**Background**

A robotics laboratory studies how a legged machine chooses footholds on steps and among obstacles, where wheels fail. It needs a six-legged walking robot as a research platform that can be repeated for partner groups. It works indoors, in dry rooms.

**Goals**

- Walk on a level floor at 4 m a minute or more, with at least four feet down at any time.
- Climb a single step 140 mm high.
- Carry 2 kg on top of the body.
- Hold a 0.5 kg object between the two front feet while standing on the others.
- Lean any leg at least 20° to either side while its foot keeps its hold, so that the leg can pass beside an obstacle.
- See the ground ahead of the front feet before they land on it.
- Walk for 15 minutes on one charge. The battery is charged in place, and changed by opening one cover.
- Stop by one button on the body. After a stop or a loss of power the robot comes down softly and undamaged.

**Constraints**

- Three robots a year. This is a premium product: performance and repair come before cost.
- Mass ready to walk, without payload: 13 kg.
- Width over the legs, walking or on the step: 1.2 m at most.
- The laboratory's battery packs are 11.1 V.
- The laboratory supplies the stereo camera, 175 × 30 × 33 mm, with two M3 threads 40 mm apart in one long side, 16 mm from its back. It also supplies the computer board, 85 × 56 mm, with M2.5 holes at 58 × 49 mm.
- Laboratory staff replace worn joint drives themselves.

The designer's answer:

**What the feet ask of the joints**

1. **Loads.** I design for 14.9 kg, the sum of the parts, plus 2 kg of payload: 16.9 × 9.81 = 166 N. On four feet that is 41 N each on average. The worst foot takes about 66 N (estimate). A middle foot stands 350 mm from the body's middle, 129 mm outside its lift axis, so that joint sees 66 × 0.129 = 8.5 N m. The feet's grip on the floor shares this with the knee. I expect a 6.3 N m peak and 3.9 N m root mean square at the lift joint, to be tested.

2. **Four axes a leg: swing, roll, lift, knee.** Three would place a foot, but could not lean the leg over it. They would also be poor at holding a small object: with the thigh level and the shin hanging, a front foot at 70° of swing stays 55 + 425 × cos 70° = 200 mm from the body's middle. A roll axis with ±60° gives the reach for both.

3. **One servo type throughout.** It is an XM540-class bus servo: 10 N m at stall, 2 N m lasting, 168° a second. In walking, one servo suits swing and roll. At the lift joint one would overheat (3.9 against 2 N m), and at the knee one would have no margin (1.9 N m, also an estimate). So lift and knee get two each. That makes six a leg and 36 in all. The walking load sits right at the pair's lasting 4 N m, so a fan cools the lift servos.

**Two servos on one joint without a fat thigh**

4. **Tandem servos with coupling rods.** Two 44 mm servos side by side on one axis would be 88 mm wide before any fork. Instead the second sits 65 mm along the thigh, which is 48 mm wide over its plates; with fork and rods the joint takes about 80. It drives through a crank of 21 mm radius and two rods. One rod alone would lose its lever at dead centre. With the pins 76° apart, the other rod still has 21 × sin 76° = 20.4 mm. The rods are bowed to clear each other's eyes.

5. **A bearing for each crank.** The crank is loaded most when both rods pull alike, each at a lever of 21 × cos 38° = 16.5 mm. In the gait that is up to 3.15 / 0.0165 = 190 N. The servo's output takes about 40 N. The rods also pull 11.6 mm outside the bearing's middle, which adds 2.2 N m. A four-point contact bearing in a boss of the thigh's side plate takes both. A plain thin bearing would pass the moment on to the servo's shaft.

**Hips that carry a long lever**

6. **Bearings on both faces of the swing and roll servos.** At the swing axis the foot gives up to 66 × 0.31 = 20.5 N m. A 6706 and an F688 stand 51 mm apart and take 20.5 / 0.051 = 400 N each, against static ratings of about 950 and 590 N. The servo's shaft then only has to turn the joint. On the step a foot stands up to 0.43 m out. The same 66 N would give about 560 N there, too near the F688's rating, so the foot loads of the climb must be worked out before release.

7. **Legs hung in pairs.** Left and right swing servos sit tail to tail between two bent cradles, so the tilting moments of a standing pair largely cancel there. Separate mounts would send them into the 1.5 mm floor plate. When one foot of a pair is up, the cradles' screws pass the other's moment to the tubes on that plate.

8. **Equal thigh and shin, 259 mm each.** The robot walks with its floor plate 480 mm up. The hips' lowest faces, 138 mm under the plate, then clear the ground by 342 mm. On a 160 mm step, with the plate at 410 mm, about 110 mm remain over the step.

**A flat body that must not twist**

9. **Two tubes on the floor plate.** Diagonal feet twist the body by about 20 N m (estimate). The plate's torsion constant is 224 × 1.5³ / 3 = 250 mm⁴. Two 20 × 15 × 2 mm tubes add about 14,000.

10. **Camera in the nose, 50° down.** From 518 mm height it looks at the floor 435 mm ahead, about 370 mm beyond the place where the front feet land.

**Power, leads and a soft landing**

11. **Supply.** A leg can draw 6 × 4.2 = 25.2 A, so each has its own 30 A fuse and relay. An 80 A fuse guards the pack's lead.

12. **Stop.** A resting relay puts its leg's supply on a 0.33 ohm resistor. The motors then brake and the body sinks, in about 2 s (estimate), on to foam pads under the hips. The button opens the relays' coil circuit; the computer stays alive.

13. **Leads through the swing axis.** The thigh lead has about 244 mm free in a slack loop, so it twists by 70 / 0.244 = 287° a metre. Robot cable is rated for 360. An eye on the hip fork guides it past roll and lift.

**Making three a year**

- Hip, fork, shin, cover and lid shapes: PA12, sintered from powder. No tool pays at this number. Closed rooms get openings for the powder, and fork cheeks are hollow to save mass.
- Floor, bulkheads, cradles: 5052 sheet, laser cut, the last two bent. Flat leg plates, rods and ties: 6061, laser cut, with fitted holes drilled or reamed in jigs.
- Bearing plates, horn plates, cranks, drive hubs: milled 6061. Journals and pivots: turned 6061. Posts: turned 303 stainless.
- Body tubes: sawn 6063. Top rails: routed acetal.
- Feet: moulded NBR, in a simple two-part mould. Landing pads: foam sheet, laser cut. Circuit boards: FR4, with soldered parts.
- Nylon creeps under screws, so metal hubs or brass sleeves take the preload where forks, yokes and hip brackets are screwed to servos or pivots.
- Bought: servos, bearings, polymer bushes, fans, battery, connectors, fuses, attitude sensor, radio and fasteners.

**Putting it together and keeping it running**

1. Address and centre the servos. Fit bearings with retaining compound, and tighten the horns' screws before it cures, so that the bearings run true with the servos' shafts.
2. Build thighs, shins and hips; join them; fit posts, rods and ties.
3. Fit rails, end bulkheads and side panels to the floor, then the three leg pairs from below.
4. Pass the leads up, fit the leg boards, nose, power board, battery tray and middle bulkheads, then close the top.
5. Keep the 5 and 6 mm countersunk M2.5 screws apart. The long ones can bottom in the servo behind a thin plate.
6. To change a servo behind a crank, warm the bearing's boss and draw the crank.

**Check against the brief**

- Speed: met on paper. 120 mm in 1.4 s is 5.1 m a minute, with four feet down.
- Step of 140 mm: met in reach, at 160 mm; the climb itself is to be tested. Lift and roll exceed their lasting torque there, so the robot passes through and doesn't rest.
- 2 kg on top: met at peak torque, 6.3 N m (estimate) against the lift pair's 20 at stall. Heat in the lift servos is to be tested.
- 0.5 kg between the front feet: the reach is there, but the middle feet must first step forward, or the robot tips on its nose. Balance and grip are to be tested.
- Lean of 20°: to be tested, and for moments only. It takes about 27° of roll and, at the end legs in their walking stance, practically all of the 70° of swing, so there is no margin. An end foot first set abreast of its hip needs only about 48°. Standing on six feet it asks 28 × 0.205 × cos 40° = 4.4 N m, against 2 lasting and 10 at stall.
- View ahead: met on the middle line, 370 mm beyond the landing place. The front feet land 310 mm to each side, so the camera must see 25° either way; its field of view is still to be checked.
- 15 minutes: 8 Ah at about 25 A gives 19 minutes; to be tested. With the usual fifth left in the pack it is only 15.4. If the robot draws more than 25 A, pack and tray must grow.
- Battery: met. It has a jack in the rear panel, and comes out under the front lid.
- Stop button: met. Soft landing: to be tested.
- Mass of 13 kg: missed, at about 14.9 kg. The servos alone weigh 5.8 kg. I see no cheap cure: the 1.9 kg too much is what all twelve second servos weigh (12 × 5.8 / 36), and without theirs the lift joints overheat. Question to the laboratory, to be answered before this model is released: may the robot weigh 14.9 kg, or would you give up the lean and the hold on small objects between the front feet, and with them six roll servos and their yokes, to come nearer to 13? The model still has these servos and yokes.
- Width: met, about 1.04 m on the step.
- 11.1 V, camera and computer: met, with 11.1 V servos, camera holes 40 mm apart and 16 mm from its back, and standoffs at 58 × 49 mm.
- Drives replaced by staff: not shown yet for those with bonded bearings, which take a hot-air gun and retaining compound. I must find a grade that lets go before the nylon nearby softens, and try it on one thigh.
- Cost: not costed.
- Weak spot: at lift and knee the forks still run on the horn of the servo on the axis. It takes the rods' reaction, also well over 40 N. This stays open: the forks need bearings of their own, as at swing and roll, or the laboratory must agree to treat these twelve servos as wear parts, checked for play at each service. It has yet to answer. The printed hip parts also give under load, so the thin bearings at swing and roll take a moment besides their share of the force; that is to be tested.

design.py (build123d, millimetres) builds the pieces and their assembly, and ends with product, the parts list, where each made piece names the folder of its shop programs. Its other words: bodies: what moves as one, the first standing still; joins: how the copies of a body hold; joints: a tree, each at 0 in the pose drawn; flexible: thin and springy; loops: pins that close a linkage; cables: drawn only; order: each copy with the way it comes from, and how far; show: about six seconds of the product at work; carries: the load of its use; yearly: how many are made in a year; spec: the ratings, loads, sizes and flows of such a product; drives: what moves each axis; tools: tool points with their payload; balances: it walks, flies, swims or balances. Part 1 of 4:

FILE: design.py
"""Six-legged walking robot: a box body on six legs, each with swing, roll, lift and knee axes.

Lift and knee are each turned by two servos: one on the axis, and a second through a crank and two coupling rods.
The nose points to -y, the left legs to +x.
"""

from collections import defaultdict
from functools import cache
from math import acos, atan2, copysign, cos, degrees, hypot, radians, sin, tan

from build123d import *


# ---------------------------------------------------------------- axes
BODY_Z = 410  # top of the floor plate above the ground, at the step
WALK_Z = 480  # and in level walking, where the feet stand under the knees
HIP_X, HIP_PITCH = 55, 168  # swing axes
LIFT_OUT, LIFT_DOWN = 166, 28  # lift axis from the swing axis and the floor plate
ROLL_RISE = 40  # slope of the roll axis
ROLL_ABOVE, ROLL_BACK = 32, 98  # middle of the roll servo from the lift axis
THIGH_HALF, THIGH_BEND = 134, 30
TANDEM = 65  # between the two servos of a joint
SHIN_L = 259
CRANK_R, PIN_ANGLE = 21, 38
HIP_CRANK, KNEE_CRANK = 153, -13  # where the crank pins stand on each fork
PAYLOAD, CARRIED = 2, 0.5  # kg on the lids, and between the front feet
RANGES = {"swing": (-70, 70), "roll": (-60, 60), "lift": (-72, 100), "knee": (-150, 10)}
LEGS = {  # side, row; swing, roll, lift, knee: the first three feet are up on a step
    "front left": (1, -1, (-24, 20.5, 20.5, -86.5)),
    "front right": (-1, -1, (-30, -27, 16.5, -77)),
    "middle left": (1, 0, (1, -22.5, 16.5, -77)),
    "middle right": (-1, 0, (-1, 5, -14, -53)),
    "rear left": (1, 1, (35, 0, -13.5, -41.5)),
    "rear right": (-1, 1, (25, -25, -23.5, -52)),
}

# ---------------------------------------------------------------- bus servo, XM540 class
SERVO_L, SERVO_W, SERVO_H, SERVO_HEAD = 58.5, 33.5, 44, 13.75
SERVO_TAIL = SERVO_L - SERVO_HEAD
HORN_D, HORN_T, HORN_PCD = 26, 5, 22
HORN_FACE = SERVO_H / 2 + 2.6
PILOT_D, PILOT_H = 8, 1.5
FACE_X, FACE_Y = (-10, 40), 13.5  # M2.5 in both faces
FACE_HOLES = [(x, s * FACE_Y) for x in FACE_X for s in (1, -1)]
FLANK_X, FLANK_Z = (4, 36), 12  # M2.5 in both flanks
THREAD_DEPTH = 4  # in case and horn, for screws that go 3 in
BACK_SOCKET, TAIL_SOCKET = 33, 8.5  # JST EH, four poles
PLUG_L, PLUG_W, PLUG_IN, PLUG_OUT = 12, 4, 5, 5
STALL, LASTING, SERVO_SPEED = 10, 2, 168  # N m, N m, degrees a second, at the battery's 11.1 V

# ---------------------------------------------------------------- fastenings
# Every machine screw in the legs and under the floor takes medium thread locker
CLEAR, HORN_HOLE = {2.5: 2.9, 3: 3.4, 4: 4.5}, 2.7  # metal on a horn has close holes
BUTTON = {2.5: (4.7, 1.4, 1.5), 3: (5.7, 1.65, 2), 4: (7.6, 2.2, 2.5)}  # ISO 7380: head, height, key
SUNK, SUNK_L = (4.7, 1.5), (5, 6)  # ISO 14581 M2.5: head and height; two lengths
PAN = {2.2: (4.2, 1.8), 2.9: (5.5, 2.4)}  # tapping screws: head, height
WASHER = (4.3, 9, 0.8)  # ISO 7089 M4
INSERT_L = {2.5: 4, 3: 6, 4: 8}
CLINCH = {3: (4.2, 6.3, 1.5), 4: (5.4, 7.9, 2)}  # shank, body, height
STANDOFF_D, STANDOFF_L, LONG_STANDOFF_L = 4.2, 8, 25
SLEEVE_D, CHEEK_GRIP = 4, 3  # brass sleeves take the screws' preload wherever a print lies in a joint that carries the leg
HORN_BORE, M3_BORE = 5.3, 6.3  # counterbores for M2.5 and M3 heads
BEND_RELIEF, LEAD_IN = 2, 0.4
PRINT_PLAY, FORK_PLAY = 0.25, 0.05  # a side: in printed sockets, and where printed cheeks spring over a servo
SERVO_PLAY = 0.4  # a side, where a stiff printed pocket takes a servo

# ---------------------------------------------------------------- bearings on both faces of the swing and roll servos, all
HORN_BEARING, BACK_BEARING, BACK_FLANGE = (30, 37, 4), (8, 16, 5), (18, 1.1)  # 6706 and F688: bore, outside, width; the F688's flange
HORN_GRIP, HORN_SEAT, BACK_SEAT, PIVOT_D = 0.01, 37.02, 16.02, 7.99  # pressed on its journal, bonded in its seat; bonded in, sliding on its pivot
HORN_PLATE_T, HORN_RING, HORN_LEDGE, HORN_OPENING, PLATE_EAR = 1.6, 41, 35, 27, 3
HORN_WINDOW_AT, HORN_WINDOW = 31, (16, 20)
HORN_JOURNAL_H, HORN_SHOULDER, HORN_RECESS = 6, (31.5, 1), (16, 2, 140)  # the recess is drilled: diameter, depth, point
HORN_RING_H = HORN_FACE - SERVO_H / 2 + HORN_SHOULDER[1] + HORN_BEARING[2]
DRIVE_FACE = HORN_FACE + HORN_JOURNAL_H
BACK_T, BACK_RING, BACK_SPOKE = 3, 23, 5
PIVOT_FACE, PIVOT_FLANGE, PIVOT_T, PIVOT_L, PIVOT_PCD = 30.5, 19, 3.5, 6, 14  # the pivot can slide 1 each way

# ---------------------------------------------------------------- hip
CRADLE_T, CRADLE_R, CRADLE_NECK, CRADLE_FLANGE = 3, 4, 36, 42
CRADLE_H, CRADLE_REACH = SERVO_H - 2, HIP_X + 1
CRADLE_BOLT = (28, 33)
CRADLE_WINDOWS, CRADLE_WINDOW_H = {0: 22, 40: 18, -40: 18}, 24  # place and width
ARM_TOP, ARM_T, ARM_HUB, ARM_END = -13, 3, 17, 76
ARM_SLOT_AT, ARM_SLOT = 39, (26, 22)  # over the roll servo's plug
ARM_TIE_AT, ARM_TAB_AT, ARM_TAB_TURN, ARM_TAB = 22.5, (54, 24), 45, (14, 3)  # where the leads are tied; the tab's neck and head
ARM_SCREWS = [(r, s * y) for r, y in ((33, 15.5), (69, 13.5)) for s in (1, -1)]
SWING_Z = ARM_TOP - ARM_T - DRIVE_FACE  # middle of the swing servo
BRACKET_IN, BRACKET_HALF, BRACKET_PAD, LOWER_ARM_T = 24, 20, 22.5, 9
BROW = (37, 18)  # the brow lies over the yoke, measured from the middle of the roll servo
CHEEK_FRONT = SERVO_H / 2 - 0.5
CHEEK = [(-36, 14), (-36, -12), (-31, -17), (17, -17), (CHEEK_FRONT, -12)]  # along the roll axis and above it
CHEEK_PAD = [*CHEEK, (CHEEK_FRONT, 10), (16, 16), (-32, 16)]
HEEL, HEEL_WEB = (28, 24), (17, 30)  # carries the cheeks' pads on to the lower arm; the web between them, above the roll axis
PLUG_WELL = (62, 11.5, 6, 34)  # in the bracket's top: end, half width, depth at the end and at the mouth
CHEEK_WINDOWS, CHEEK_WINDOW = [(-23, -2), (0, -2)], (12, 15)
CHEEK_SCREWS = [(x * FLANK_Z, s, z) for x in (1, -1) for s in (1, -1) for z in FLANK_X]  # along the roll axis, side, above it
FORK_HALF, FORK_HUB, FORK_GRIP, FORK_EAR = 33, 21, 5, 8
FORK_BASE, FORK_BASE_T = 54, 10  # back of the hip fork from the lift axis
FORK_TOP, FORK_BOTTOM = 22, -28
FORK_BOLTS = (14, -21)
FORK_SKIN = 2  # on both sides of the hollow in a fork's cheek
HIP_HOLLOW = [(-FORK_BASE, 18), (-19, 22), (-31, -1), (-31, -9), (-20, -20), (-FORK_BASE, -24)]
EYE_Y, EYE_UP, EYE_LEAN, EYE_T, EYE_D, EYE_BORE, EYE_SLIT = 12, 16, 25, 5, 16, 10, 3.5  # guides the thigh lead beside the roll axis
TONGUE_L, TONGUE_W, TONGUE_H, TONGUE_Z, TONGUE_SCREW = 11, 40, 20, -3.5, 5
YOKE_HALF, YOKE_HUB, YOKE_BOSS = 27, 15, 24
YOKE_REAR, YOKE_BAR, YOKE_WALLS = -54, -29, (-37.5, 40)  # from the middle of the roll servo; the rear wall ends, and the front wall
TUB_HEEL, TUB_SOLE, TUB_WALL, TUB_BEVEL = 11, 38, 2.5, 5  # the sole lies level when the leg stands upright
SKID_W, SKID_H, SKID_RAMP = 14, 2, 6  # the rib under the yoke, which slides over a step's edge
PAD, PAD_T, PAD_SEAT = (30, 36, 5), 8, 2  # on the sole, the lowest face of body and hips: length, width, corners
TUB_VENTS, TUB_VENT_D = (-14, 6), 12  # a deck closes the tub; powder leaves by its holes
YOKE_ROOT, ARM_ROOT = 3, 3  # radii at the yoke's walls, and where the lower arm leaves the bracket
YOKE_FRONT, YOKE_BOTTOM = ROLL_BACK - FORK_BASE, FORK_BOTTOM - ROLL_ABOVE
YOKE_SEAT = FORK_HALF - 4  # under the heads of the cross screws

# ---------------------------------------------------------------- thigh
PLATE_T, PLATE_HALF, PLATE_RELIEF = 2, 16.5, 22
LOCATING_SCREWS = (FACE_X[1], TANDEM + FACE_X[0])  # one row in each servo of a joint
THIGH_SIDE = SERVO_H / 2 + PLATE_T
WINDOW = (21, 23)  # at the bend
BRIDGE_ENDS, BRIDGE_STEP, BRIDGE_T, BRIDGE_GRIP = (-8, 76), 16, 7.5, 3.25
DUCT_H, DUCT_MOUTH, DUCT_WALL, DUCT_FEET = 4, 18, 2.5, (9, 64)  # the air way under the bridge, and where its feet end
BRIDGE_WINDOW_AT, BRIDGE_WINDOW, BRIDGE_SLOT = 57, (10, 26), (5, 15)
BRIDGE_SCREWS = [(u, s * FLANK_Z) for u in (FLANK_X[0], TANDEM + FLANK_X[0]) for s in (1, -1)]
LEG_FAN, BODY_FAN = (30, 7, 24, 3), (40, 10, 32, 3.4)  # frame, depth, pitch, hole
FAN_AT, FAN_SEAT, FAN_POST = 30, 1.5, 7
FAN_SCREWS = [(FAN_AT + s * LEG_FAN[2] / 2, s * LEG_FAN[2] / 2) for s in (1, -1)]
TIE_BAND = (2.5, 1)  # a cable tie
THIGH_LEAD = 6  # a pair of AWG 22 cores for each of four servos, and the bus pair
SERVO_LEAD, FAN_LEAD = 3.6, 1  # four cores of AWG 21; a single core of AWG 28
HIP_BUNDLE = THIGH_LEAD + SERVO_LEAD  # the thigh and roll leads side by side
THIGH_BUNDLE = (THIGH_SIDE - BRIDGE_WINDOW[1] / 2, BRIDGE_T - DUCT_H + THIGH_LEAD + 0.25)
COVER_L, COVER_T, COVER_EAVES, COVER_TOP, COVER_BEVEL, CAP_FROM = 39, 3, 21, 29, 8, 15
HUB_SIZE, HUB_Z = (36, 42), -14.5
HUB_SCREWS = [(14, -17), (-14, 17)]
HUB_SOCKETS = {"thigh": (0, 9), "second": (8, -9), "joint": (9, 9), "fan": (0, -16)}  # the servos' to both sides of the middle

# ---------------------------------------------------------------- crank and rods
CRANK_HUB_D, CRANK_EAR = 27, 5.5
CRANK_UNDER, CRANK_GRIP, CRANK_T = 6.9, 9, 12.4  # over the horn: the ears' underside, the hub's face, the ears' top
DRIVE_HUB_T, CRANK_SEAT, CRANK_POCKET = FORK_HALF - HORN_FACE, PILOT_D + 0.1, PILOT_H + 0.2
INCH = 25.4
CRANK_BEARING = (INCH, INCH * 11 / 8, INCH / 4)  # JHA10XL0, four-point contact: bore, outside, width
CRANK_JOURNAL_D, CRANK_JOURNAL_L, CRANK_HOLLOWS = CRANK_BEARING[0] - 0.05, 6.5, 17  # the last is the circle of four blind holes
BOSS_SEAT, BOSS_D, BOSS_H, BOSS_LUG = 35, 39, 8, 7.5  # round that bearing, from the servo's face; the lugs round two screws
PINS = [(CRANK_R * cos(radians(PIN_ANGLE)), s * CRANK_R * sin(radians(PIN_ANGLE))) for s in (1, -1)]
CRANK_WEDGE = [(*PINS[1], CRANK_EAR), (*PINS[0], CRANK_EAR), (4, 0, 4)]
CRANK_OUTLINE = [*CRANK_WEDGE[:2], (0, 0, CRANK_HUB_D / 2)]
SPIGOT_D, SPIGOT_L, COLLAR_D, COLLAR_L, JOURNAL_D, JOURNAL_L, POST_BORE = 7, 1.5, 10, 4.4, 6, 5.3, 4.2  # spigot, journal and bore
JOURNAL_PLAY, SPIGOT_PLAY, ROD_FLOAT = 0.08, 0.06, 0.1
HUB_POST_FLOOR, CRANK_POST_FLOOR = DRIVE_HUB_T - SPIGOT_L - 0.1, DRIVE_HUB_T + COLLAR_L - SPIGOT_L  # of the posts' seats
ROD_T, ROD_EYE, ROD_BOW, ROD_GAP, ROD_SLOPES = 4, 6.5, 22, 8, (55, 45)
BUSH_D, BUSH_GRIP, BUSH_FLANGE = 8, 0.04, (12, 1)
TIE_T = 2

# ---------------------------------------------------------------- shin, from the knee
ELBOW, SEAM_OUT, SEAM_IN = (55, -18), (54, -33), (1, -63)
KNEE_THROAT, KNEE_WALL, KNEE_FLOOR = [(-12, -17), (2, -38), (3, -52)], 7, 9
KNEE_HOLLOW = [(7, -37), (2, -28), (21, -27), (29, 4), (51, -19)]  # and on down to the seam
SHIN_WALL, SHIN_END = 2, -231
SHIN_ROWS = [  # outer edge, inner edge, half width, bevel
    (SEAM_OUT, SEAM_IN, FORK_HALF, 2),
    ((52, -50), (-9, -81), 32, 4),
    ((23, -203), (-13, -203), 19.5, 4),
    ((14, SHIN_END), (-14, SHIN_END), 14, 8),
]
SHIN_ROOM = [((51, -55), (-9, -86), 31.5, 4), SHIN_ROWS[2], ((16, SHIN_END + 6), (-14, SHIN_END + 6), 15, 8)]  # less the wall
TENON_X, TENON_HALF, TENON_DEPTH, TENON_WALL = (6, 48), 28, 17, 7
TENON_ROOT, TENON_SKIRT, TENON_BOSS = 3, 3.5, 8  # below its root the wall is thinner, with a boss round each screw
SHIN_SIDE_SCREWS, SHIN_FACE_SCREWS, SHIN_SCREW_SEAT = [(36, -52), (16, -64)], (15, -44), 3
SHIN_WINDOWS = [  # across, down
    [(8, -56), (24, -56), (20, -96), (18, -96)],
    [(-1, -78), (1, -78), (9, -110), (-9, -110)],
    [(6, -132), (17, -132), (15, -159), (11, -159)],
    [(-1.5, -173), (1.5, -173), (5.5, -191), (-5.5, -191)],
]
INNER_WINDOWS = (-37, 0.84)  # shift and scale of the same pattern on the inner face
ANKLE_D, ANKLE_L, FOOT_GRIP = 12, 14, 0.3
RING_D, RING_T = 29, 2
FOOT_D, SOLE_D, SOLE_R = 28, 21, 6
FOOT_WEB, FOOT_SLEEVE = 4.5, (6, 4)  # the sleeve limits how far the screw squeezes the web
FOOT_L = SHIN_L + SHIN_END - RING_T

# ---------------------------------------------------------------- body, from the top of the floor plate
BODY_HALF_L, BODY_HALF_W, BODY_H, WALL_H = 228, 112, 93, 87
FLOOR_T = 1.5
EDGE_BREAK = 0.3  # milled on the cut edges of floor plate and rear panel that a hand meets
AIR_SLOT, AIR_PITCH = (28, 8), 12  # inlets in the floor plate under the boards
RAIL_W, RAIL_H, RAIL_T, RAIL_HALF_L, RAIL_ACCESS, RAIL_STANDOFF_HOLE = 20, 15, 2, 208, 8.5, 5
BULKHEAD_T, BULKHEAD_R, BULKHEAD_HALF, BULKHEAD_FOOT, FOOT_SCREW = 1.5, 1.5, 100, 17, (92, 11)
END_FLANGE, MID_FLANGE, MID_NOTCH = 22, 52, (120, 18)  # the notch, and the flange that it leaves
ARCH, SIDE_OPENING_AT, SIDE_OPENING, MID_OPENING = (168, 78), 72, (42, 56), (44, 40)
GRILLE, GRILLE_PITCH, GRILLE_W = (20, 32, 36, 36, 32, 20), 6, 4
PANEL_T, MID_PANEL_L, PANEL_GAP = 2.5, 170, 0.4
END_PANEL_L = BODY_HALF_L - MID_PANEL_L / 2
PANEL_SCREW = (6, 17)  # from the outer face and the end
TAB_IN, TAB_T, TAB_H, TAB_SPAN = 7, 2.6, 3, (5, 29)
PANEL_BOSS, PANEL_POCKET, PANEL_NOTCH = (11, 20), (8, 19, 10, 18), (40, 4)  # depth, height; depth, length, from, to; from the ends, height
LID_L, LID_HALF, LID_T, LID_CLIP, LID_SCREW = 152, 86, 2, 14, (73, 61)
LID_EAR, LID_RIB, LID_GAP = 6, 2, 0.3
LID_GRIP, TOP_RAIL_EDGE, TOP_RAIL_SCREW = 3.5, 5, 93
TOP_RAIL_SCREWS = [-216, -LID_L / 2, LID_L / 2, 216]
VENTS, VENT_DEPTH = [(-156, 32), (0, 64), (156, 32)], 5
NOSE_ROWS = [  # y, half width, top, bevel across and down
    (0, BODY_HALF_W, BODY_H, 8, 11), (-10, 108, 92, 7, 5), (-53, 88, 73, 13, 6), (-57, 87, 65, 10, 3), (-62, 86, 40, 2, 2)]
NOSE_ROOM_END, NOSE_BROW, NOSE_BOSS, HOOD_L = (-51, 88.5, 74, 13, 6), 57, (9, 12), 14  # room and bosses
NOSE_WALL, NOSE_SCREWS = 2.5, [(s * 56, 78) for s in (1, -1)]  # through the bulkhead
NOSE_FOOT, NOSE_POCKET = (100, -12), (24, 6, 30)  # a screw from below; the pocket over it: height, diameter, top of its boss
CAMERA, CAMERA_AT, CAMERA_DIP, CAMERA_SCREW = (175, 30, 33), (-52, 38), 50, (20, 16)
SHELF_T, CAMERA_LEAD_HOLE = 4, 14
GROMMET_HOLE, GROMMET_BORE = 22, 16  # on each swing axis and between them; the hole passes a leg's plugs
LEAD_BEND = 3 * THIGH_LEAD
SLACK_CORNER, SLACK_Z, SLACK_BEND = (19.5, 48), 63, 3.5 * THIGH_LEAD  # the thigh lead's loop over its leg board, from the board's middle
LEAD_ARCH, LEAD_RISE = 58, 0.5  # the thigh lead over the lift axis: its height with the thigh level, and more for each degree of lift

# ---------------------------------------------------------------- electrics, all
VOLTS, STALL_AMPS = 11.1, 4.2  # the battery, and one servo
BOARD_T, BOARD_R, SOCKET_H = 1.6, 2, 17
FEED_PLUG, BUS_PLUG, FAN_PLUG, SENSOR_PLUG, CHARGE_PLUG = (26.4, 9.6, 23), (12.5, 3.8, 8.5), (5.9, 4.5, 8), (7.4, 5.8, 10), (7.9, 8.5, 16.5)  # mated
LEG_BOARD, LEG_BOARD_X, LEG_BOARD_SHIFT, LEG_BOARD_HOLES = (48, 72), 84.5, 5.5, (40, 64)  # shifted clear of the side panels' bosses
STAY_T, STAY_H, STAY_BEAM, STAY_FOOT, FOOT_PAD_T = 3, 31, (28, 7), 7, 2
STAY_EYE, STAY_HOOK, STAY_HOOK_T, STAY_WALL, STAY_EDGE = (10, 24), (8, 11), 5, 2, 0.8  # inside; the eye passes the thigh lead's plug
STAY_FACE, STAY_TIE_Z = HIP_X + THIGH_LEAD / 2 - LEG_BOARD_X, STAY_H - STAY_BEAM[1] / 2
LEG_BOARD_Z, POWER_BOARD_Z = STANDOFF_L - FLOOR_T, LONG_STANDOFF_L - FLOOR_T
LEG_SOCKETS = {"thigh": -28, "roll": -8, "swing": 7, "feed": 27}
HIP_LEADS, SWING_LEAD_DROP = {"thigh": THIGH_LEAD, "roll": SERVO_LEAD}, 21.5  # the swing lead goes down between the stay's eye and hook
POWER_BOARD, POWER_BOARD_AT = (98, 190), 105
POWER_BOARD_HOLES = [(s * CRADLE_BOLT[0], y) for s in (1, -1) for y in (-84, 16, 84)]
FEED_SOCKETS = (41.5, {row: 42 * row - 8 for row in (-1, 0, 1)})
POWER_SOCKETS = {"computer": (0, 72), "stop": (-40, 86), "charge": (-15, 87), "fan": (0, 88), "switch": (40, 86), "thermistor": (43, -81)}
TERMINALS, TERMINAL, LUG_L, LUG_TURN = {1: (-15, -84), -1: (15, -84)}, (9, 7), 22, -45  # plus and minus, further apart than a lug reaches
HOOD_BORE, HOOD_H, HOOD_WALL, HOOD_SLOT, HOOD_REACH = 15, 14, 2, 8.5, LUG_L + 2  # the terminal cover, inside
TERMINAL_PINS, PIN_HOLE, PIN_GRIP = [(2.54 * (k % 4 - 1.5), 2.54 * (k // 4 - 1.5)) for k in range(16)], 1.45, 0.15
CHARGE_PINS = (3.96, 1.7)  # JST VH: pitch and hole
FEED_LEAD = 8  # eight cores of AWG 18 for the servos, and four of AWG 24 for the logic and CAN, in a sleeve
BATTERY_LEAD = 6.5  # one silicone core of AWG 8
BATTERY, BATTERY_AT, TRAY_T, TRAY_Z, TRAY_SCREWS = (46, 134, 42), -90, 2, RAIL_H + 2, (20, 60)
TRAY_H, TRAY_FLOOR, TRAY_FOOT, TRAY_WINDOW, TRAY_PITCH = 10, 3, 9, (34, 20), 50
STRAP_W, STRAP_T = 20, 1.5
BATTERY_TILT = 21  # its front end is raised so far, and it is drawn out lengthwise through the front lid's opening
INLET, INLET_PLUG, INLET_PITCH = (16, 24, 34), (13, 26, 31), 18  # AS150U: the fixed half, the pack's half, and between the poles
INLET_AT = (39, -28, 47)  # middle of the fixed half, on the tray
NEST_WALL, NEST_END, NEST_RIB = 2, 3, 6  # the tray's nest for the fixed half
NEST_W, NEST_LOW = INLET[0] + 2 * (PRINT_PLAY + NEST_WALL), TRAY_Z + TRAY_H
NEST_BUNDLE = (NEST_W, INLET_AT[2] + INLET[2] / 2 - NEST_LOW)
FUSE_HOLDER, FUSE_Y = (22, 50, 18), 31  # in line with the socket's plus pole; from the middle of the tray
FUSE_Z, FUSE_SHELF = INLET_AT[2] + INLET_PITCH / 2, (30, 2.5)  # the shelf's length and thickness
FUSE_BUNDLE = (FUSE_HOLDER[0], FUSE_HOLDER[2] + FUSE_SHELF[1])
COMPUTER, COMPUTER_HOLES, COMPUTER_Z = (85, 56), (58, 49), 50
MODULE, MODULE_AT, MODULE_SCREWS = (36, 28, 12), (74, -104), 24
REAR_Z, STOP_X, STOP_D, SWITCH_X, SWITCH_HOLE = 48, 55, 16, -55, (19.2, 12.9)
STOP_DEPTH, SWITCH_DEPTH = 28, 17.1
LAMP_X, LAMP_D, LAMP_DEPTH = -32, 6.4, 16
JACK_X, JACK_D, JACK_DEPTH = 32, 8, 13

UP = (Align.CENTER, Align.CENTER, Align.MIN)
CUT = Mode.SUBTRACT


# ================================================================ sketches and features that pieces share
def polar(r, angle):
    return r * cos(radians(angle)), r * sin(radians(angle))


def grid(dx, dy):
    return [(i * dx / 2, j * dy / 2) for i in (1, -1) for j in (1, -1)]


def horn_holes(start, circle=HORN_PCD):
    return [polar(circle / 2, start + 90 * k) for k in range(4)]


def fork_pins(crank):
    return [polar(CRANK_R, crank + s * PIN_ANGLE) for s in (1, -1)]


def belt(*rounds):
    """The outline of a band drawn tight round circles (x, y, r), given anticlockwise."""
    runs = []
    for (ax, ay, ar), (bx, by, br) in zip(rounds, rounds[1:] + rounds[:1]):
        out = Vector(polar(1, degrees(atan2(by - ay, bx - ax) - acos((ar - br) / hypot(bx - ax, by - ay)))))
        runs.append((Vector(ax, ay) + out * ar, Vector(bx, by) + out * br))
    with BuildSketch() as band:
        with BuildLine():
            for (a, b), (c, _) in zip(runs, runs[1:] + runs[:1]):
                Line(a, b)
                if (b - c).length > 1e-6:
                    TangentArc(b, c, tangent=b - a)
        make_face()
    return band.sketch


def outline(*points, radius=0):
    """A polygon, its corners rounded."""
    if sum(a[0] * b[1] - b[0] * a[1] for a, b in zip(points, points[1:] + points[:1])) < 0:
        points = points[::-1]
    with BuildSketch() as shape:
        Polygon(*points, align=None)
        if radius:
            fillet(shape.vertices(), radius)
    return shape.sketch


def both_sides(*points):
    """The points of a half outline, followed by their mirror images in x."""
    return (*points, *((-x, y) for x, y in reversed(points)))


def block(xs, ys, zs):
    return Solid.make_box(*(abs(b - a) for a, b in (xs, ys, zs)), Plane((min(xs), min(ys), min(zs))))


def bore(at, way, *steps):
    """A stepped hole from a point along a direction: (diameter, depth from that point), ..."""
    holes = [Solid.make_cylinder(d / 2, depth, Plane(at, z_dir=way)) for d, depth in steps]
    return holes[0].fuse(*holes[1:]) if holes[1:] else holes[0]


def mouth(at, way, d):
    """The lead-in of a hole."""
    return Solid.make_cone(d / 2 + LEAD_IN, d / 2, LEAD_IN, Plane(at, z_dir=way))


def cove(x, z, r, half):
    """Fills the inside corner between a floor at z and a wall at x, half to each side of y = 0; r is negative if the floor lies toward -x."""
    return block((x, x + r), (-half, half), (z, z + abs(r))) - bore((x + r, -half, z + abs(r)), (0, 1, 0), (2 * abs(r), 2 * half))


def insert_hole(at, way, d):
    """For a heat-set insert, with room for the screw's tip."""
    return bore(at, way, (d + 1, INSERT_L[d] + 1))


def horn_seat(at, way, across, clock, depth, slot=None):
    """What is cut from a cheek that lies on a horn or idler at a point and is depth thick along way:
    four counterbored holes for sleeves, the pilot's seat, and the slot by which the pilot comes in."""
    face = Plane(at, x_dir=across, z_dir=way)
    with BuildPart() as seat:
        with BuildSketch(face):
            with Locations(*horn_holes(clock)):
                Circle(SLEEVE_D / 2)
            Circle(PILOT_D / 2 - 0.5)
        extrude(amount=depth)
        with BuildSketch(face.offset(FORK_GRIP)):
            with Locations(*horn_holes(clock)):
                Circle(HORN_BORE / 2)
        extrude(amount=depth - FORK_GRIP)
        with BuildSketch(face):
            Circle(PILOT_D / 2 + 0.1)
            if slot:
                Rectangle(slot + 2, PILOT_D + 0.2, align=(Align.MIN, Align.CENTER))
                add(outline(*[(slot + x, s * (PILOT_D / 2 + y)) for s in (1, -1) for x, y in ((-2, 0.1), (2, 1.5))[::s]]))
        extrude(amount=PILOT_H + 0.2)
    return seat.part


def pivot_seat(at, way, across, depth):
    """What is cut behind a pivot's flange: four holes for sleeves, and one recess for the screws' heads."""
    face = Plane(at, x_dir=across, z_dir=way)
    with BuildPart() as seat:
        with BuildSketch(face):
            with Locations(*horn_holes(45, PIVOT_PCD)):
                Circle(SLEEVE_D / 2)
        extrude(amount=FORK_GRIP)
        with BuildSketch(face.offset(FORK_GRIP)):
            Circle((PIVOT_PCD + HORN_BORE) / 2)
        extrude(amount=depth - FORK_GRIP)
    return seat.part


def hub_blank(play=0):
    """The drive hub's plate and two bosses, or with play the pocket that it is bedded in."""
    with BuildPart() as hub:
        extrude(belt(*[(x, y, r + play) for x, y, r in CRANK_OUTLINE]), amount=FORK_GRIP)
        with Locations(*PINS):
            Cylinder(CRANK_EAR + play, DRIVE_HUB_T + play, align=UP)
    return hub.part


def fork_cheeks(crank):
    """What is cut from the cheeks of a fork about y: a horn seat in each, open away from the crank pins, and at -y the drive hub's pocket."""
    x, z = polar(1, crank)
    seats = [horn_seat((0, s * HORN_FACE, 0), (0, s, 0), (-x, 0, -z), 45, DRIVE_HUB_T, FORK_HUB) for s in (1, -1)]
    return [Plane((0, -HORN_FACE, 0), x_dir=(x, 0, z), z_dir=(0, -1, 0)) * hub_blank(PRINT_PLAY), *seats]


def cheek_hollows(*points):
    """The rooms between the skins of a fork's two cheeks. They open into the face that the fork is joined by, where the powder leaves."""
    with BuildPart() as hollows:
        with BuildSketch(Plane.XZ.offset(HORN_FACE + FORK_PLAY + FORK_SKIN)):
            add(outline(*points))
        extrude(amount=DRIVE_HUB_T - FORK_PLAY - 2 * FORK_SKIN)
        mirror(about=Plane.XZ)
    return hollows.part


def other_hand(piece):
    with BuildPart() as mirrored:
        add(piece)
        mirror(about=Plane.XZ, mode=Mode.REPLACE)
    return mirrored.part


def hub_rims(fork):
    """The inner edges of a fork's two hubs, which meet the servo first."""
    return [e for e in fork.edges().filter_by(GeomType.CIRCLE) if abs(e.radius - FORK_HUB) < 0.01 and abs(e.center().Y) < FORK_HALF - 1]


# ================================================================ hip
ROLL_SERVO = Pos(LIFT_OUT, 0, -LIFT_DOWN) * Rot(0, -ROLL_RISE, 0) * Pos(-ROLL_BACK, 0, ROLL_ABOVE)  # from the swing axis
CRADLE_SCREWS = [(x, SWING_Z + z) for u in FLANK_X for x, z in grid(2 * (HIP_X - u), 2 * FLANK_Z)]
ARM_TABS = {s: Pos(ARM_TAB_AT[0], s * ARM_TAB_AT[1]) * Rot(0, 0, s * ARM_TAB_TURN) for s in (1, -1)}
SOLE = Pos(YOKE_REAR, 0, YOKE_BAR - TUB_HEEL) * Rot(0, ROLL_RISE, 0) * Pos(TUB_SOLE / 2, 0, 0)  # in the yoke: the middle of its sole, z up
YOKE_KEEL = tuple((SOLE * Pos(TUB_SOLE / 2, 0, 0)).position)[::2]
EYE = Pos(FORK_BASE_T / 2 - FORK_BASE, 0, FORK_TOP) * Rot(0, EYE_LEAN, 0) * Pos(0, 0, EYE_UP)  # in the hip fork, x along the lead


def channel_section(t, r, height, bottom, top):
    """A bent sheet seen along its bends: the web's back at x = 0, flanges of these lengths toward +x, inner radius r."""
    with BuildSketch() as section:
        with Locations((height, height / 2)):
            RectangleRounded(2 * height, height, r + t)
            RectangleRounded(2 * height - 2 * t, height - 2 * t, r, mode=CUT)
        add(outline((0, 0), (bottom, 0), (bottom, height / 2), (top, height / 2), (top, height), (0, height)), mode=Mode.INTERSECT)
    return section.sketch


@cache
def make_hip_cradle():
    """Lies on the flanks of two swing servos and hangs them from the floor plate."""
    flank = SERVO_W / 2
    with BuildPart() as cradle:
        with BuildSketch(Plane.YZ):
            with Locations((flank, SWING_Z)):
                add(channel_section(CRADLE_T, CRADLE_R, -FLOOR_T - SWING_Z, CRADLE_T, CRADLE_FLANGE - flank))
        extrude(amount=CRADLE_NECK, both=True)
        with BuildSketch(Plane.XZ.offset(-flank)):
            with Locations((0, SWING_Z)):
                RectangleRounded(2 * CRADLE_REACH, CRADLE_H, 4)
        extrude(amount=-CRADLE_T)
        with BuildSketch(Plane.XZ.offset(-flank)):
            for x, width in CRADLE_WINDOWS.items():
                with Locations((x, SWING_Z)):
                    RectangleRounded(width, CRADLE_WINDOW_H, 5)
            with Locations(*CRADLE_SCREWS):
                Circle(CLEAR[2.5] / 2)
        extrude(amount=-CRADLE_T, mode=CUT)
        with Locations(*[(s * CRADLE_BOLT[0], CRADLE_BOLT[1], -FLOOR_T) for s in (1, -1)]):
            Hole(CLINCH[4][0] / 2, CRADLE_T)
    return cradle.part


@cache
def make_horn_plate():
    """Holds a thin bearing round a hip servo's horn, and passes its load to the case by four countersunk screws.
    The bearing is bonded in, and cures with the horn's screws tight, so that it runs true with the servo's shaft"""
    with BuildPart() as plate:
        with BuildSketch() as plan:
            Circle(HORN_RING / 2)
            RectangleRounded(FACE_X[1] + PLATE_EAR, 2 * (FACE_Y + PLATE_EAR), PLATE_EAR, align=(Align.MIN, Align.CENTER))
            fillet([v for v in plan.vertices() if 0 < v.X < HORN_RING / 2], PLATE_EAR)
            with Locations((HORN_WINDOW_AT, 0)):
                RectangleRounded(*HORN_WINDOW, PLATE_EAR, mode=CUT)
        extrude(amount=HORN_PLATE_T)
        Cylinder(HORN_RING / 2, HORN_RING_H, align=UP)
        top, above = (0, 0, HORN_RING_H), HORN_RING_H - HORN_PLATE_T
        add([bore(top, (0, 0, -1), (HORN_SEAT, HORN_BEARING[2]), (HORN_LEDGE, above), (HORN_OPENING, HORN_RING_H)),
             mouth(top, (0, 0, -1), HORN_SEAT)], mode=CUT)
        add([bore((x, y, HORN_RING_H), (0, 0, -1), (HORN_BORE, above)) for x, y in FACE_HOLES], mode=CUT)
        with Locations(*[(x, y, HORN_PLATE_T) for x, y in FACE_HOLES]):
            CounterSinkHole(HORN_HOLE / 2, SUNK[0] / 2, counter_sink_angle=90)
    return plate.part


HORN_JOURNAL_R = (HORN_BEARING[0] + HORN_GRIP) / 2
HORN_JOURNAL_PROFILE = [  # radius, height over the horn
    (PILOT_D / 2, HORN_JOURNAL_H + PILOT_H), (PILOT_D / 2, HORN_JOURNAL_H), (HORN_JOURNAL_R - LEAD_IN, HORN_JOURNAL_H),
    (HORN_JOURNAL_R, HORN_JOURNAL_H - LEAD_IN), (HORN_JOURNAL_R, HORN_SHOULDER[1]),
    (HORN_SHOULDER[0] / 2, HORN_SHOULDER[1]), (HORN_SHOULDER[0] / 2, 0),
]
RECESS_TIP = HORN_RECESS[1] + HORN_RECESS[0] / 2 / tan(radians(HORN_RECESS[2] / 2))


@cache
def make_horn_journal():
    """Lies on the horn in the thin bearing, and repeats the horn's pilot and screw holes on its outer face"""
    recess, depth, _ = HORN_RECESS
    with BuildPart() as journal:
        with BuildSketch(Plane.XZ):
            add(outline((0, HORN_JOURNAL_H + PILOT_H), *HORN_JOURNAL_PROFILE, (recess / 2, 0), (recess / 2, depth), (0, RECESS_TIP)))
        revolve(axis=Axis.Z)
        with Locations(*horn_holes(45)):
            Hole(HORN_HOLE / 2)
    return journal.part


@cache
def make_back_plate():
    """Holds a flanged bearing in place of a hip servo's idler. The bearing is bonded in, with its flange on the servo's side"""
    with BuildPart() as plate:
        with BuildSketch():
            Circle(BACK_RING / 2)
            for x, y in FACE_HOLES:
                add(belt((0, copysign(BACK_SPOKE, y), BACK_SPOKE / 2), (x, y, PLATE_EAR)))
            Circle(BACK_SEAT / 2, mode=CUT)
        extrude(amount=BACK_T)
        add(mouth((0, 0, 0), (0, 0, 1), BACK_SEAT), mode=CUT)
        with Locations(*[(x, y, BACK_T) for x, y in FACE_HOLES]):
            CounterSinkHole(HORN_HOLE / 2, SUNK[0] / 2, counter_sink_angle=90)
    return plate.part


PIVOT_PROFILE = [  # radius, height over the flange's back
    (PIVOT_D / 2 - LEAD_IN, PIVOT_T + PIVOT_L), (PIVOT_D / 2, PIVOT_T + PIVOT_L - LEAD_IN), (PIVOT_D / 2, PIVOT_T),
    (PIVOT_FLANGE / 2, PIVOT_T), (PIVOT_FLANGE / 2, 0),
]


@cache
def make_pivot():
    """Slides in the back bearing, so that the bracket or yoke goes on with room and is screwed up without end load"""
    with BuildPart() as pivot:
        with BuildSketch(Plane.XZ):
            add(outline((POST_BORE / 2, PIVOT_T + PIVOT_L), *PIVOT_PROFILE, (POST_BORE / 2, 0)))
        revolve(axis=Axis.Z)
        with Locations(*horn_holes(45, PIVOT_PCD)):
            Hole(2.5 / 2)
    return pivot.part


@cache
def make_swing_arm():
    """The upper arm of the hip, on the swing servo's journal. Both leads are tied to it through two holes, and the thigh lead again to a tab."""
    neck, head = ARM_TAB
    with BuildPart() as arm:
        with BuildSketch():
            add(belt((0, 0, ARM_HUB), *[(x, s * (BRACKET_HALF - 4), 4) for s in (-1, 1) for x in (BRACKET_IN + 4, ARM_END - 4)[::-s]]))
            with Locations(*[tab * Pos(TIE_BAND[0] / 2 + 0.5, 0) for tab in ARM_TABS.values()]):
                Rectangle(neck, THIGH_LEAD, align=(Align.MAX, Align.CENTER))
                RectangleRounded(head, THIGH_LEAD + head, 1, align=(Align.MIN, Align.CENTER))
            Circle(PILOT_D / 2 + 0.1, mode=CUT)
            with Locations((ARM_SLOT_AT, 0)):
                RectangleRounded(*ARM_SLOT, 3, mode=CUT)
            with Locations(*horn_holes(45)):
                Circle(HORN_HOLE / 2, mode=CUT)
            with Locations(*ARM_SCREWS, *[(ARM_TIE_AT, s * (HIP_BUNDLE + TIE_BAND[1]) / 2) for s in (1, -1)]):
                Circle(CLEAR[3] / 2, mode=CUT)
        extrude(amount=ARM_T)
    return arm.part


@cache
def make_hip_bracket():
    """Holds the roll servo between two windowed cheeks, and reaches under the swing servo to its pivot.
    The servo slides in with play; the cheeks' sleeves are then pushed home against its flanks."""
    top, pivot = ARM_TOP - ARM_T, SWING_Z - PIVOT_FACE
    shelf, (end, half, shallow, deep) = pivot + PIVOT_T, PLUG_WELL
    sloping, flank = Plane(ROLL_SERVO * Plane.XZ.location), SERVO_W / 2 + SERVO_PLAY
    back, face, tail = -SERVO_H / 2 - BACK_T - 1, SERVO_H / 2 + SERVO_PLAY, SERVO_TAIL + SERVO_PLAY
    front = [tuple((ROLL_SERVO * Pos(x, 0, z)).position)[::2] for x, z in (*CHEEK, (CHEEK_FRONT, BROW[1]), BROW)]
    with BuildPart() as bracket:
        with BuildSketch(Plane.XZ):
            add(outline((ARM_END, top), (BRACKET_IN, top), (BRACKET_IN, shelf - LOWER_ARM_T), *front))
        extrude(amount=BRACKET_HALF, both=True)
        with BuildSketch(sloping):
            add(outline(*CHEEK_PAD))
        with BuildSketch(Plane.XZ):
            add(outline((BRACKET_IN, shelf - LOWER_ARM_T), (BRACKET_IN, shelf + HEEL[1]), (BRACKET_IN + HEEL[0], shelf), front[0]))
        extrude(amount=BRACKET_PAD, both=True)
        with BuildSketch(Plane.XY.offset(shelf)):
            add(belt((0, 0, ARM_HUB), *[(x, s * BRACKET_PAD, 0) for s in (-1, 1) for x in (BRACKET_IN - ARM_ROOT, BRACKET_IN)[::-s]]))
        extrude(amount=-LOWER_ARM_T)
        add(cove(BRACKET_IN, shelf, -ARM_ROOT, BRACKET_PAD))
        with BuildSketch(Plane(ROLL_SERVO * Plane.YZ.offset(face).location)):  # the servo's pocket, flared at its mouth
            mouth_z = CHEEK[2][1]
            add(outline(*both_sides((flank + 2 * LEAD_IN, mouth_z), (flank, mouth_z + 4 * LEAD_IN), (flank, tail))))
        extrude(amount=back - face, mode=CUT)
        add([ROLL_SERVO * block((back, x), (-flank, flank), zs)  # below and above the web that backs the lower arm's root
             for x, zs in ((YOKE_REAR, (mouth_z, HEEL_WEB[0])), (CHEEK[0][0], (HEEL_WEB[1], tail)))], mode=CUT)
        add(ROLL_SERVO * block((0, face + HORN_PLATE_T + 0.5), (-flank, flank), (0, FACE_X[1] + PLATE_EAR + SERVO_PLAY)), mode=CUT)
        add(ROLL_SERVO * bore((CHEEK_FRONT, 0, 0), (1, 0, 0), (HORN_RING + 3 * SERVO_PLAY, DRIVE_FACE - CHEEK_FRONT)), mode=CUT)
        with BuildSketch(Plane.XZ):
            add(outline((BRACKET_IN, top), (end, top), (end, top - shallow), (BRACKET_IN, top - deep)))
        extrude(amount=half, both=True, mode=CUT)
        with BuildSketch(sloping):
            with Locations(*CHEEK_WINDOWS):
                RectangleRounded(*CHEEK_WINDOW, 2)
        extrude(amount=BRACKET_PAD, both=True, mode=CUT)
        pocket = PIVOT_FLANGE + 2 * PRINT_PLAY
        add([bore((0, 0, shelf), (0, 0, -1), (pocket, PIVOT_T)), mouth((0, 0, shelf), (0, 0, -1), pocket),
             pivot_seat((0, 0, pivot), (0, 0, -1), (1, 0, 0), LOWER_ARM_T)], mode=CUT)
        add([ROLL_SERVO * bore((x, s * BRACKET_PAD, z), (0, -s, 0), (HORN_BORE, BRACKET_PAD - SERVO_W / 2 - CHEEK_GRIP), (SLEEVE_D, 8))
             for x, s, z in CHEEK_SCREWS], mode=CUT)
        add([insert_hole((r, s, top), (0, 0, -1), 3) for r, s in ARM_SCREWS], mode=CUT)
    return bracket.part


def yoke_tub(inset, front):
    """The yoke's bevelled underside, or with an inset the room in it."""
    rear, top, (x, keel) = YOKE_REAR + inset, YOKE_BAR - inset, YOKE_KEEL
    sole = (inset + PAD_SEAT) / cos(radians(ROLL_RISE)) if inset else 0  # the wall is thicker over the pad's seat
    heel, toe = YOKE_BAR - TUB_HEEL + sole - inset * tan(radians(ROLL_RISE)), x + (sole - inset) / tan(radians(ROLL_RISE))
    with BuildPart() as tub:
        with BuildSketch(Plane.XZ):
            add(outline((rear, top), (rear, heel), (toe, keel + inset), (front, YOKE_BOTTOM + inset), (front, top)))
        extrude(amount=YOKE_HALF - inset, both=True)
        chamfer([e for e in tub.edges() if abs(e.center().Y) > 1 and e.center().Z < YOKE_BAR - 18], TUB_BEVEL - inset / 2)
    return tub.part

@cache
def make_roll_yoke():
    """Passes under the roll servo from its pivot to its journal, and carries the hip fork. The rear wall is a box, open to the tub."""
    wall = belt((0, 0, YOKE_HUB), (-YOKE_HALF, YOKE_BAR, 0), (YOKE_HALF, YOKE_BAR, 0))
    tongue, top = TONGUE_Z - ROLL_ABOVE, FORK_TOP - ROLL_ABOVE - 1
    (rear, front), face = YOKE_WALLS, DRIVE_FACE + PRINT_PLAY
    with BuildPart() as yoke:
        add(yoke_tub(0, HORN_FACE))
        extrude(Plane.YZ.offset(YOKE_REAR) * wall, amount=front - YOKE_REAR)
        with BuildSketch(Plane.XY.offset(YOKE_BOTTOM)):
            add(outline((HORN_FACE, -YOKE_HALF), (YOKE_FRONT, -FORK_HALF), (YOKE_FRONT, FORK_HALF), (HORN_FACE, YOKE_HALF)))
        extrude(amount=top - YOKE_BOTTOM)
        with BuildSketch(Plane.XZ):
            x, keel = YOKE_KEEL
            add(outline((x, keel), (x + SKID_RAMP, keel - SKID_H), (HORN_FACE - SKID_RAMP, YOKE_BOTTOM - SKID_H),
                        (HORN_FACE, YOKE_BOTTOM + 1), (x, keel + 1)))
        extrude(amount=SKID_W / 2, both=True)
        add(block((rear, face), (-FORK_HALF, FORK_HALF), (YOKE_BAR, YOKE_HUB)), mode=CUT)
        add(cove(rear, YOKE_BAR, YOKE_ROOT, YOKE_HALF) & extrude(Plane.YZ * wall, amount=-YOKE_REAR, both=True, mode=Mode.PRIVATE))
        add(cove(face, YOKE_BAR, -YOKE_ROOT, YOKE_HALF))
        add(yoke_tub(TUB_WALL, YOKE_FRONT - TONGUE_L - TUB_WALL), mode=CUT)
        with BuildSketch(Plane.YZ.offset(YOKE_REAR + TUB_WALL)):
            add(outline(*both_sides((YOKE_HALF - TUB_WALL, YOKE_BAR - TUB_WALL), (YOKE_HUB - TUB_WALL, 0))))
        extrude(amount=rear - YOKE_REAR - 2 * TUB_WALL, mode=CUT)
        add(bore((YOKE_REAR, 0, 0), (1, 0, 0), (YOKE_BOSS, -YOKE_REAR - PIVOT_FACE)))
        chamfer([e for e in yoke.edges().filter_by(GeomType.CIRCLE) if abs(e.center().X + PIVOT_FACE) < 0.01], 2 * LEAD_IN)
        add([bore((x, 0, YOKE_BAR), (0, 0, -1), (TUB_VENT_D, TUB_WALL)) for x in TUB_VENTS], mode=CUT)
        with BuildSketch(Plane(SOLE)):
            RectangleRounded(*(size + PRINT_PLAY * 2 for size in PAD[:2]), PAD[2])
        extrude(amount=PAD_SEAT, mode=CUT)
        add(Plane((DRIVE_FACE, 0, 0), x_dir=(0, 0, -1), z_dir=(1, 0, 0)) * hub_blank(PRINT_PLAY), mode=CUT)
        add(horn_seat((DRIVE_FACE, 0, 0), (1, 0, 0), (0, 0, 1), 45, YOKE_FRONT - DRIVE_FACE, YOKE_HUB), mode=CUT)
        add(pivot_seat((-PIVOT_FACE, 0, 0), (-1, 0, 0), (0, 0, 1), -YOKE_REAR - PIVOT_FACE), mode=CUT)
        with Locations((YOKE_FRONT, 0, tongue)):
            Box(2 * TONGUE_L + 1, TONGUE_W + 2 * PRINT_PLAY, TONGUE_H + 2 * PRINT_PLAY, mode=CUT)
        add([insert_hole((YOKE_FRONT, 0, z - ROLL_ABOVE), (-1, 0, 0), 4) for z in FORK_BOLTS], mode=CUT)
        add([bore((YOKE_FRONT - TONGUE_SCREW, s * FORK_HALF, tongue), (0, -s, 0), (M3_BORE, FORK_HALF - YOKE_SEAT), (CLEAR[3], 14))
             for s in (1, -1)], mode=CUT)
    return yoke.part


@cache
def make_skid_pad():
    """Microcellular polyurethane, bonded into the yoke's sole; the robot sits down on six of them"""
    with BuildPart() as pad:
        with BuildSketch():
            RectangleRounded(*PAD)
        extrude(amount=PAD_T)
    return pad.part


def lead_eye():
    """A ring on a stem, x along its bore. Its edges are round, and the lead's loose cores go in by a slit."""
    with BuildPart() as eye:
        with BuildSketch(Plane.YZ):
            add(belt((0, 0, EYE_D / 2), *[(s * EYE_BORE / 2, -EYE_UP - EYE_T / 2, 0) for s in (-1, 1)]))
            Circle(EYE_BORE / 2, mode=CUT)
        extrude(amount=EYE_T / 2, both=True)
        fillet([e for e in eye.edges().filter_by(GeomType.CIRCLE) if e.radius < EYE_D / 2 - 1], 1.5)
        add(block((-EYE_T, EYE_T), (0, EYE_D), (-EYE_SLIT / 2, EYE_SLIT / 2)), mode=CUT)
    return eye.part


@cache
def make_left_hip_fork():
    """Straddles the lift servo; a tongue locates it in the yoke, and an eye on its back guides the thigh lead."""
    back, inner = -FORK_BASE, FORK_BASE_T - FORK_BASE
    with BuildPart() as fork:
        with BuildSketch(Plane.XZ):
            add(belt((0, 0, FORK_HUB), (*fork_pins(HIP_CRANK)[1], FORK_EAR), (back, FORK_TOP, 0), (back, FORK_BOTTOM, 0)))
        extrude(amount=FORK_HALF, both=True)
        with BuildSketch():
            with Locations((inner + FORK_BASE, 0)):
                RectangleRounded(2 * FORK_BASE, 2 * (HORN_FACE + FORK_PLAY), 6)
        extrude(amount=FORK_BASE, both=True, mode=CUT)
        chamfer(hub_rims(fork), 2 * LEAD_IN)
        with Locations((back - TONGUE_L / 2, 0, TONGUE_Z)):
            Box(TONGUE_L, TONGUE_W, TONGUE_H)
        chamfer(fork.faces().sort_by(Axis.X)[0].edges(), 0.8)
        with Locations((inner, 0, TONGUE_Z)):
            Box(2 * (FORK_BASE_T + TONGUE_L), TONGUE_W - 18, TONGUE_H - 8, mode=CUT)
        add(EYE * Pos(0, -EYE_Y, 0) * lead_eye())
        add(fork_cheeks(HIP_CRANK), mode=CUT)
        add(cheek_hollows(*HIP_HOLLOW), mode=CUT)
        add([bore((back, 0, z), (1, 0, 0), (CLEAR[4], FORK_BASE_T)) for z in FORK_BOLTS], mode=CUT)
        add([insert_hole((back - TONGUE_SCREW, s * TONGUE_W / 2, TONGUE_Z), (0, -s, 0), 3) for s in (1, -1)], mode=CUT)
    return fork.part


@cache
def make_right_hip_fork():
    return other_hand(make_left_hip_fork())


# ================================================================ thigh, about its bend
HIP_HALF = Rot(0, -THIGH_BEND / 2, 0) * Pos(-THIGH_HALF, 0, 0)  # at the lift axis, x toward the bend
KNEE_HALF = Rot(0, 0, 180) * HIP_HALF  # at the knee, x toward the bend
COVER_SCREWS = TANDEM + FACE_X[1]
PLATE_SINKS = [((half * Pos(u, 0, s * FACE_Y)).position.X, (half * Pos(u, 0, s * FACE_Y)).position.Z)
               for half in (HIP_HALF, KNEE_HALF) for u in LOCATING_SCREWS for s in (1, -1)]


@cache
def make_thigh_plate():
    """One of two side plates that hold the thigh's four servos. Countersunk screws centre in its jig-drilled holes:
    they set the two servos of a joint at the rods' length, and carry the rods' pull in shear."""
    with BuildSketch() as half:
        add(outline((PLATE_RELIEF - 4, -PLATE_HALF), (THIGH_HALF + 20, -PLATE_HALF), (THIGH_HALF + 20, PLATE_HALF), (PLATE_RELIEF - 4, PLATE_HALF)))
        Circle(PLATE_RELIEF, mode=CUT)
        RectangleRounded(2 * BACK_SOCKET + PLUG_W + 2, PLUG_L + 2, 2, mode=CUT)
        with Locations((TANDEM, 0)):
            Circle(HORN_D / 2 + 0.5, mode=CUT)
        with Locations(*[(COVER_SCREWS, s * FACE_Y) for s in (1, -1)]):
            Circle(CLEAR[2.5] / 2, mode=CUT)
    with BuildPart() as plate:
        with BuildSketch():
            add(Rot(0, 0, THIGH_BEND / 2) * Pos(-THIGH_HALF, 0) * half.sketch)
            split(bisect_by=Plane.YZ, keep=Keep.BOTTOM)
            mirror(about=Plane.YZ)
            with Locations((0, -1)):
                RectangleRounded(WINDOW[0], WINDOW[1] - 2, 4, mode=CUT)
        extrude(amount=PLATE_T)
        with Locations(*[(x, y, PLATE_T) for x, y in PLATE_SINKS]):
            CounterSinkHole(HORN_HOLE / 2, SUNK[0] / 2, counter_sink_angle=90)
    return plate.part


PLATE_BOSSES = [Rot(0, 0, turn) * Pos(TANDEM - THIGH_HALF, 0) for turn in (THIGH_BEND / 2, 180 - THIGH_BEND / 2)]  # x toward the bend
BOSS_SCREWS = FACE_HOLES[:2]
BOSS_OUTLINE = [disc for x, y in BOSS_SCREWS for disc in ((0, 0, BOSS_D / 2), (x, y, BOSS_LUG / 2))]


@cache
def make_bearing_plate():
    """The thigh's side plate on the cranks' side. Behind each crank a boss holds the bearing that takes the rods' pull and its moment.
    The bearing is bonded in, and cures with the horn's screws tight, so that it runs true with the servo's shaft"""
    with BuildPart() as boss:
        with BuildSketch(Plane.XY.offset(PLATE_T)):
            add(belt(*BOSS_OUTLINE))
            Circle(BOSS_SEAT / 2, mode=CUT)
            with Locations(*BOSS_SCREWS):
                Circle(HORN_BORE / 2, mode=CUT)
        extrude(amount=BOSS_H - PLATE_T)
        add(mouth((0, 0, BOSS_H), (0, 0, -1), BOSS_SEAT), mode=CUT)
        add([block((-BOSS_D, BOSS_D), (s * PLATE_HALF, s * BOSS_D), (0, PLATE_T + PRINT_PLAY)) for s in (1, -1)], mode=CUT)  # clears the bridges
    with BuildPart() as plate:
        add(make_thigh_plate())
        with Locations(*PLATE_BOSSES):
            add(boss.part)
    return plate.part


@cache
def make_servo_bridge():
    """Stands on four feet over the two servos of a joint, above and below, and seats the fan. The fan's air runs under its deck along both
    flanks, and leaves by the window, the slot and both ends. A notch in each skirt takes a cable tie."""
    (near, far), narrow, mouth_half = BRIDGE_ENDS, FLANK_Z + 6, DUCT_MOUTH / 2
    mirrored = lambda *half: (*half, *((u, -s) for u, s in reversed(half)))
    with BuildPart() as bridge:
        with BuildSketch():
            add(outline(*mirrored((near, narrow), (BRIDGE_STEP, narrow), (BRIDGE_STEP + 4, THIGH_SIDE), (far, THIGH_SIDE)), radius=1.5))
        extrude(amount=BRIDGE_T)
        with BuildSketch():
            wide, (start, end) = THIGH_SIDE - DUCT_WALL, DUCT_FEET
            add(outline(*mirrored((near, mouth_half), (start, mouth_half), (BRIDGE_STEP + 6, wide), (end, wide),
                                  (end, mouth_half), (far, mouth_half))))
            with Locations((BRIDGE_WINDOW_AT, 0)):
                Rectangle(TIE_BAND[0] + 1, 2 * THIGH_SIDE)
            with Locations(*FAN_SCREWS):
                Circle(FAN_POST / 2, mode=CUT)
        extrude(amount=DUCT_H, mode=CUT)
        with BuildSketch():
            with Locations((FAN_AT, 0)):
                Circle(LEG_FAN[0] / 2 - 1.5)
            with Locations((BRIDGE_WINDOW_AT, 0)):
                RectangleRounded(*BRIDGE_WINDOW, 2)
            with Locations((TANDEM + FLANK_X[0], 0)):
                RectangleRounded(*BRIDGE_SLOT, 2)
        extrude(amount=BRIDGE_T, mode=CUT)
        with Locations((FAN_AT, 0, BRIDGE_T)):
            Box(LEG_FAN[0] + 0.6, LEG_FAN[0] + 0.6, 2 * FAN_SEAT, mode=CUT)
        with Locations(*[(u, s, BRIDGE_T) for u, s in FAN_SCREWS]):
            Hole((2.5 + 1) / 2)
        with Locations(*[(u, s, BRIDGE_T) for u, s in BRIDGE_SCREWS]):
            CounterBoreHole(CLEAR[2.5] / 2, HORN_BORE / 2, BRIDGE_T - BRIDGE_GRIP)
    return bridge.part


def gable(section, screws):
    """A cover's section, run to the bend from both sides, with the window and a row of holes for sleeves.
    Through the sleeves the screws clamp the side plates to the second servos' tails"""
    with BuildPart() as cover:
        with BuildSketch(Plane(HIP_HALF * Plane.YZ.offset(THIGH_HALF - COVER_L).location)):
            add(section)
        extrude(amount=2 * COVER_L)
        add(HIP_HALF * bore((COVER_SCREWS, -40, screws), (0, 1, 0), (SLEEVE_D, 80)), mode=CUT)
        split(bisect_by=Plane.YZ, keep=Keep.BOTTOM)
        mirror(about=Plane.YZ)
        with BuildSketch(Plane.XZ):
            RectangleRounded(*WINDOW, 5)
        extrude(amount=40, both=True, mode=CUT)
    return cover.part


def thigh_roof(keep):
    side, seam = THIGH_SIDE + COVER_T, 0.15
    half = [(THIGH_SIDE, seam), (side, seam), (side, COVER_EAVES), (side - COVER_BEVEL, COVER_TOP)]
    inside = [(side - COVER_BEVEL - 1, COVER_TOP - 2), (THIGH_SIDE, COVER_EAVES)]
    with BuildPart() as roof:
        add(gable(outline(*both_sides(*inside, *half)), FACE_Y))
        at = THIGH_HALF - CAP_FROM + (seam if keep == Keep.TOP else -seam)
        split(bisect_by=Plane(KNEE_HALF * Plane.YZ.offset(at).location), keep=keep)
    return roof.part


@cache
def make_thigh_cover():
    """The roof over the bend and the leads' way to the hub."""
    return thigh_roof(Keep.TOP)


@cache
def make_thigh_cap():
    """The roof's short end toward the knee, on two screws of its own."""
    return thigh_roof(Keep.BOTTOM)


@cache
def make_thigh_pan():
    """The underside of the bend, which carries the hub board."""
    side, floor = THIGH_SIDE + COVER_T, -SERVO_W / 2 - 0.5
    with BuildPart() as pan:
        add(gable(outline(*both_sides((THIGH_SIDE, floor), (THIGH_SIDE, -0.15), (side, -0.15), (side, floor - 1),
                                      (side - 1.5, floor - 2.5))), -FACE_Y))
        for x, y in HUB_SCREWS:
            add(bore((x, y, HUB_Z), (0, 0, -1), (6, 8.5)))
            add(bore((x, y, HUB_Z), (0, 0, -1), (1.7, 6)), mode=CUT)
    return pan.part


# ================================================================ crank and rods
def pin_holes(clock, grip, top, floor, pocket):
    """What a crank and a drive hub share: holes for the horn's screws and pilot, and a tapped seat for each post."""
    holes = [bore((x, y, 0), (0, 0, 1), (HORN_HOLE, grip)) for x, y in horn_holes(clock)]
    holes += [bore((x, y, top), (0, 0, -1), (SPIGOT_D, top - floor), (4, top)) for x, y in PINS]
    return [*holes, bore((0, 0, 0), (0, 0, 1), (CRANK_SEAT, pocket)), *(mouth((x, y, top), (0, 0, -1), SPIGOT_D) for x, y in PINS)]
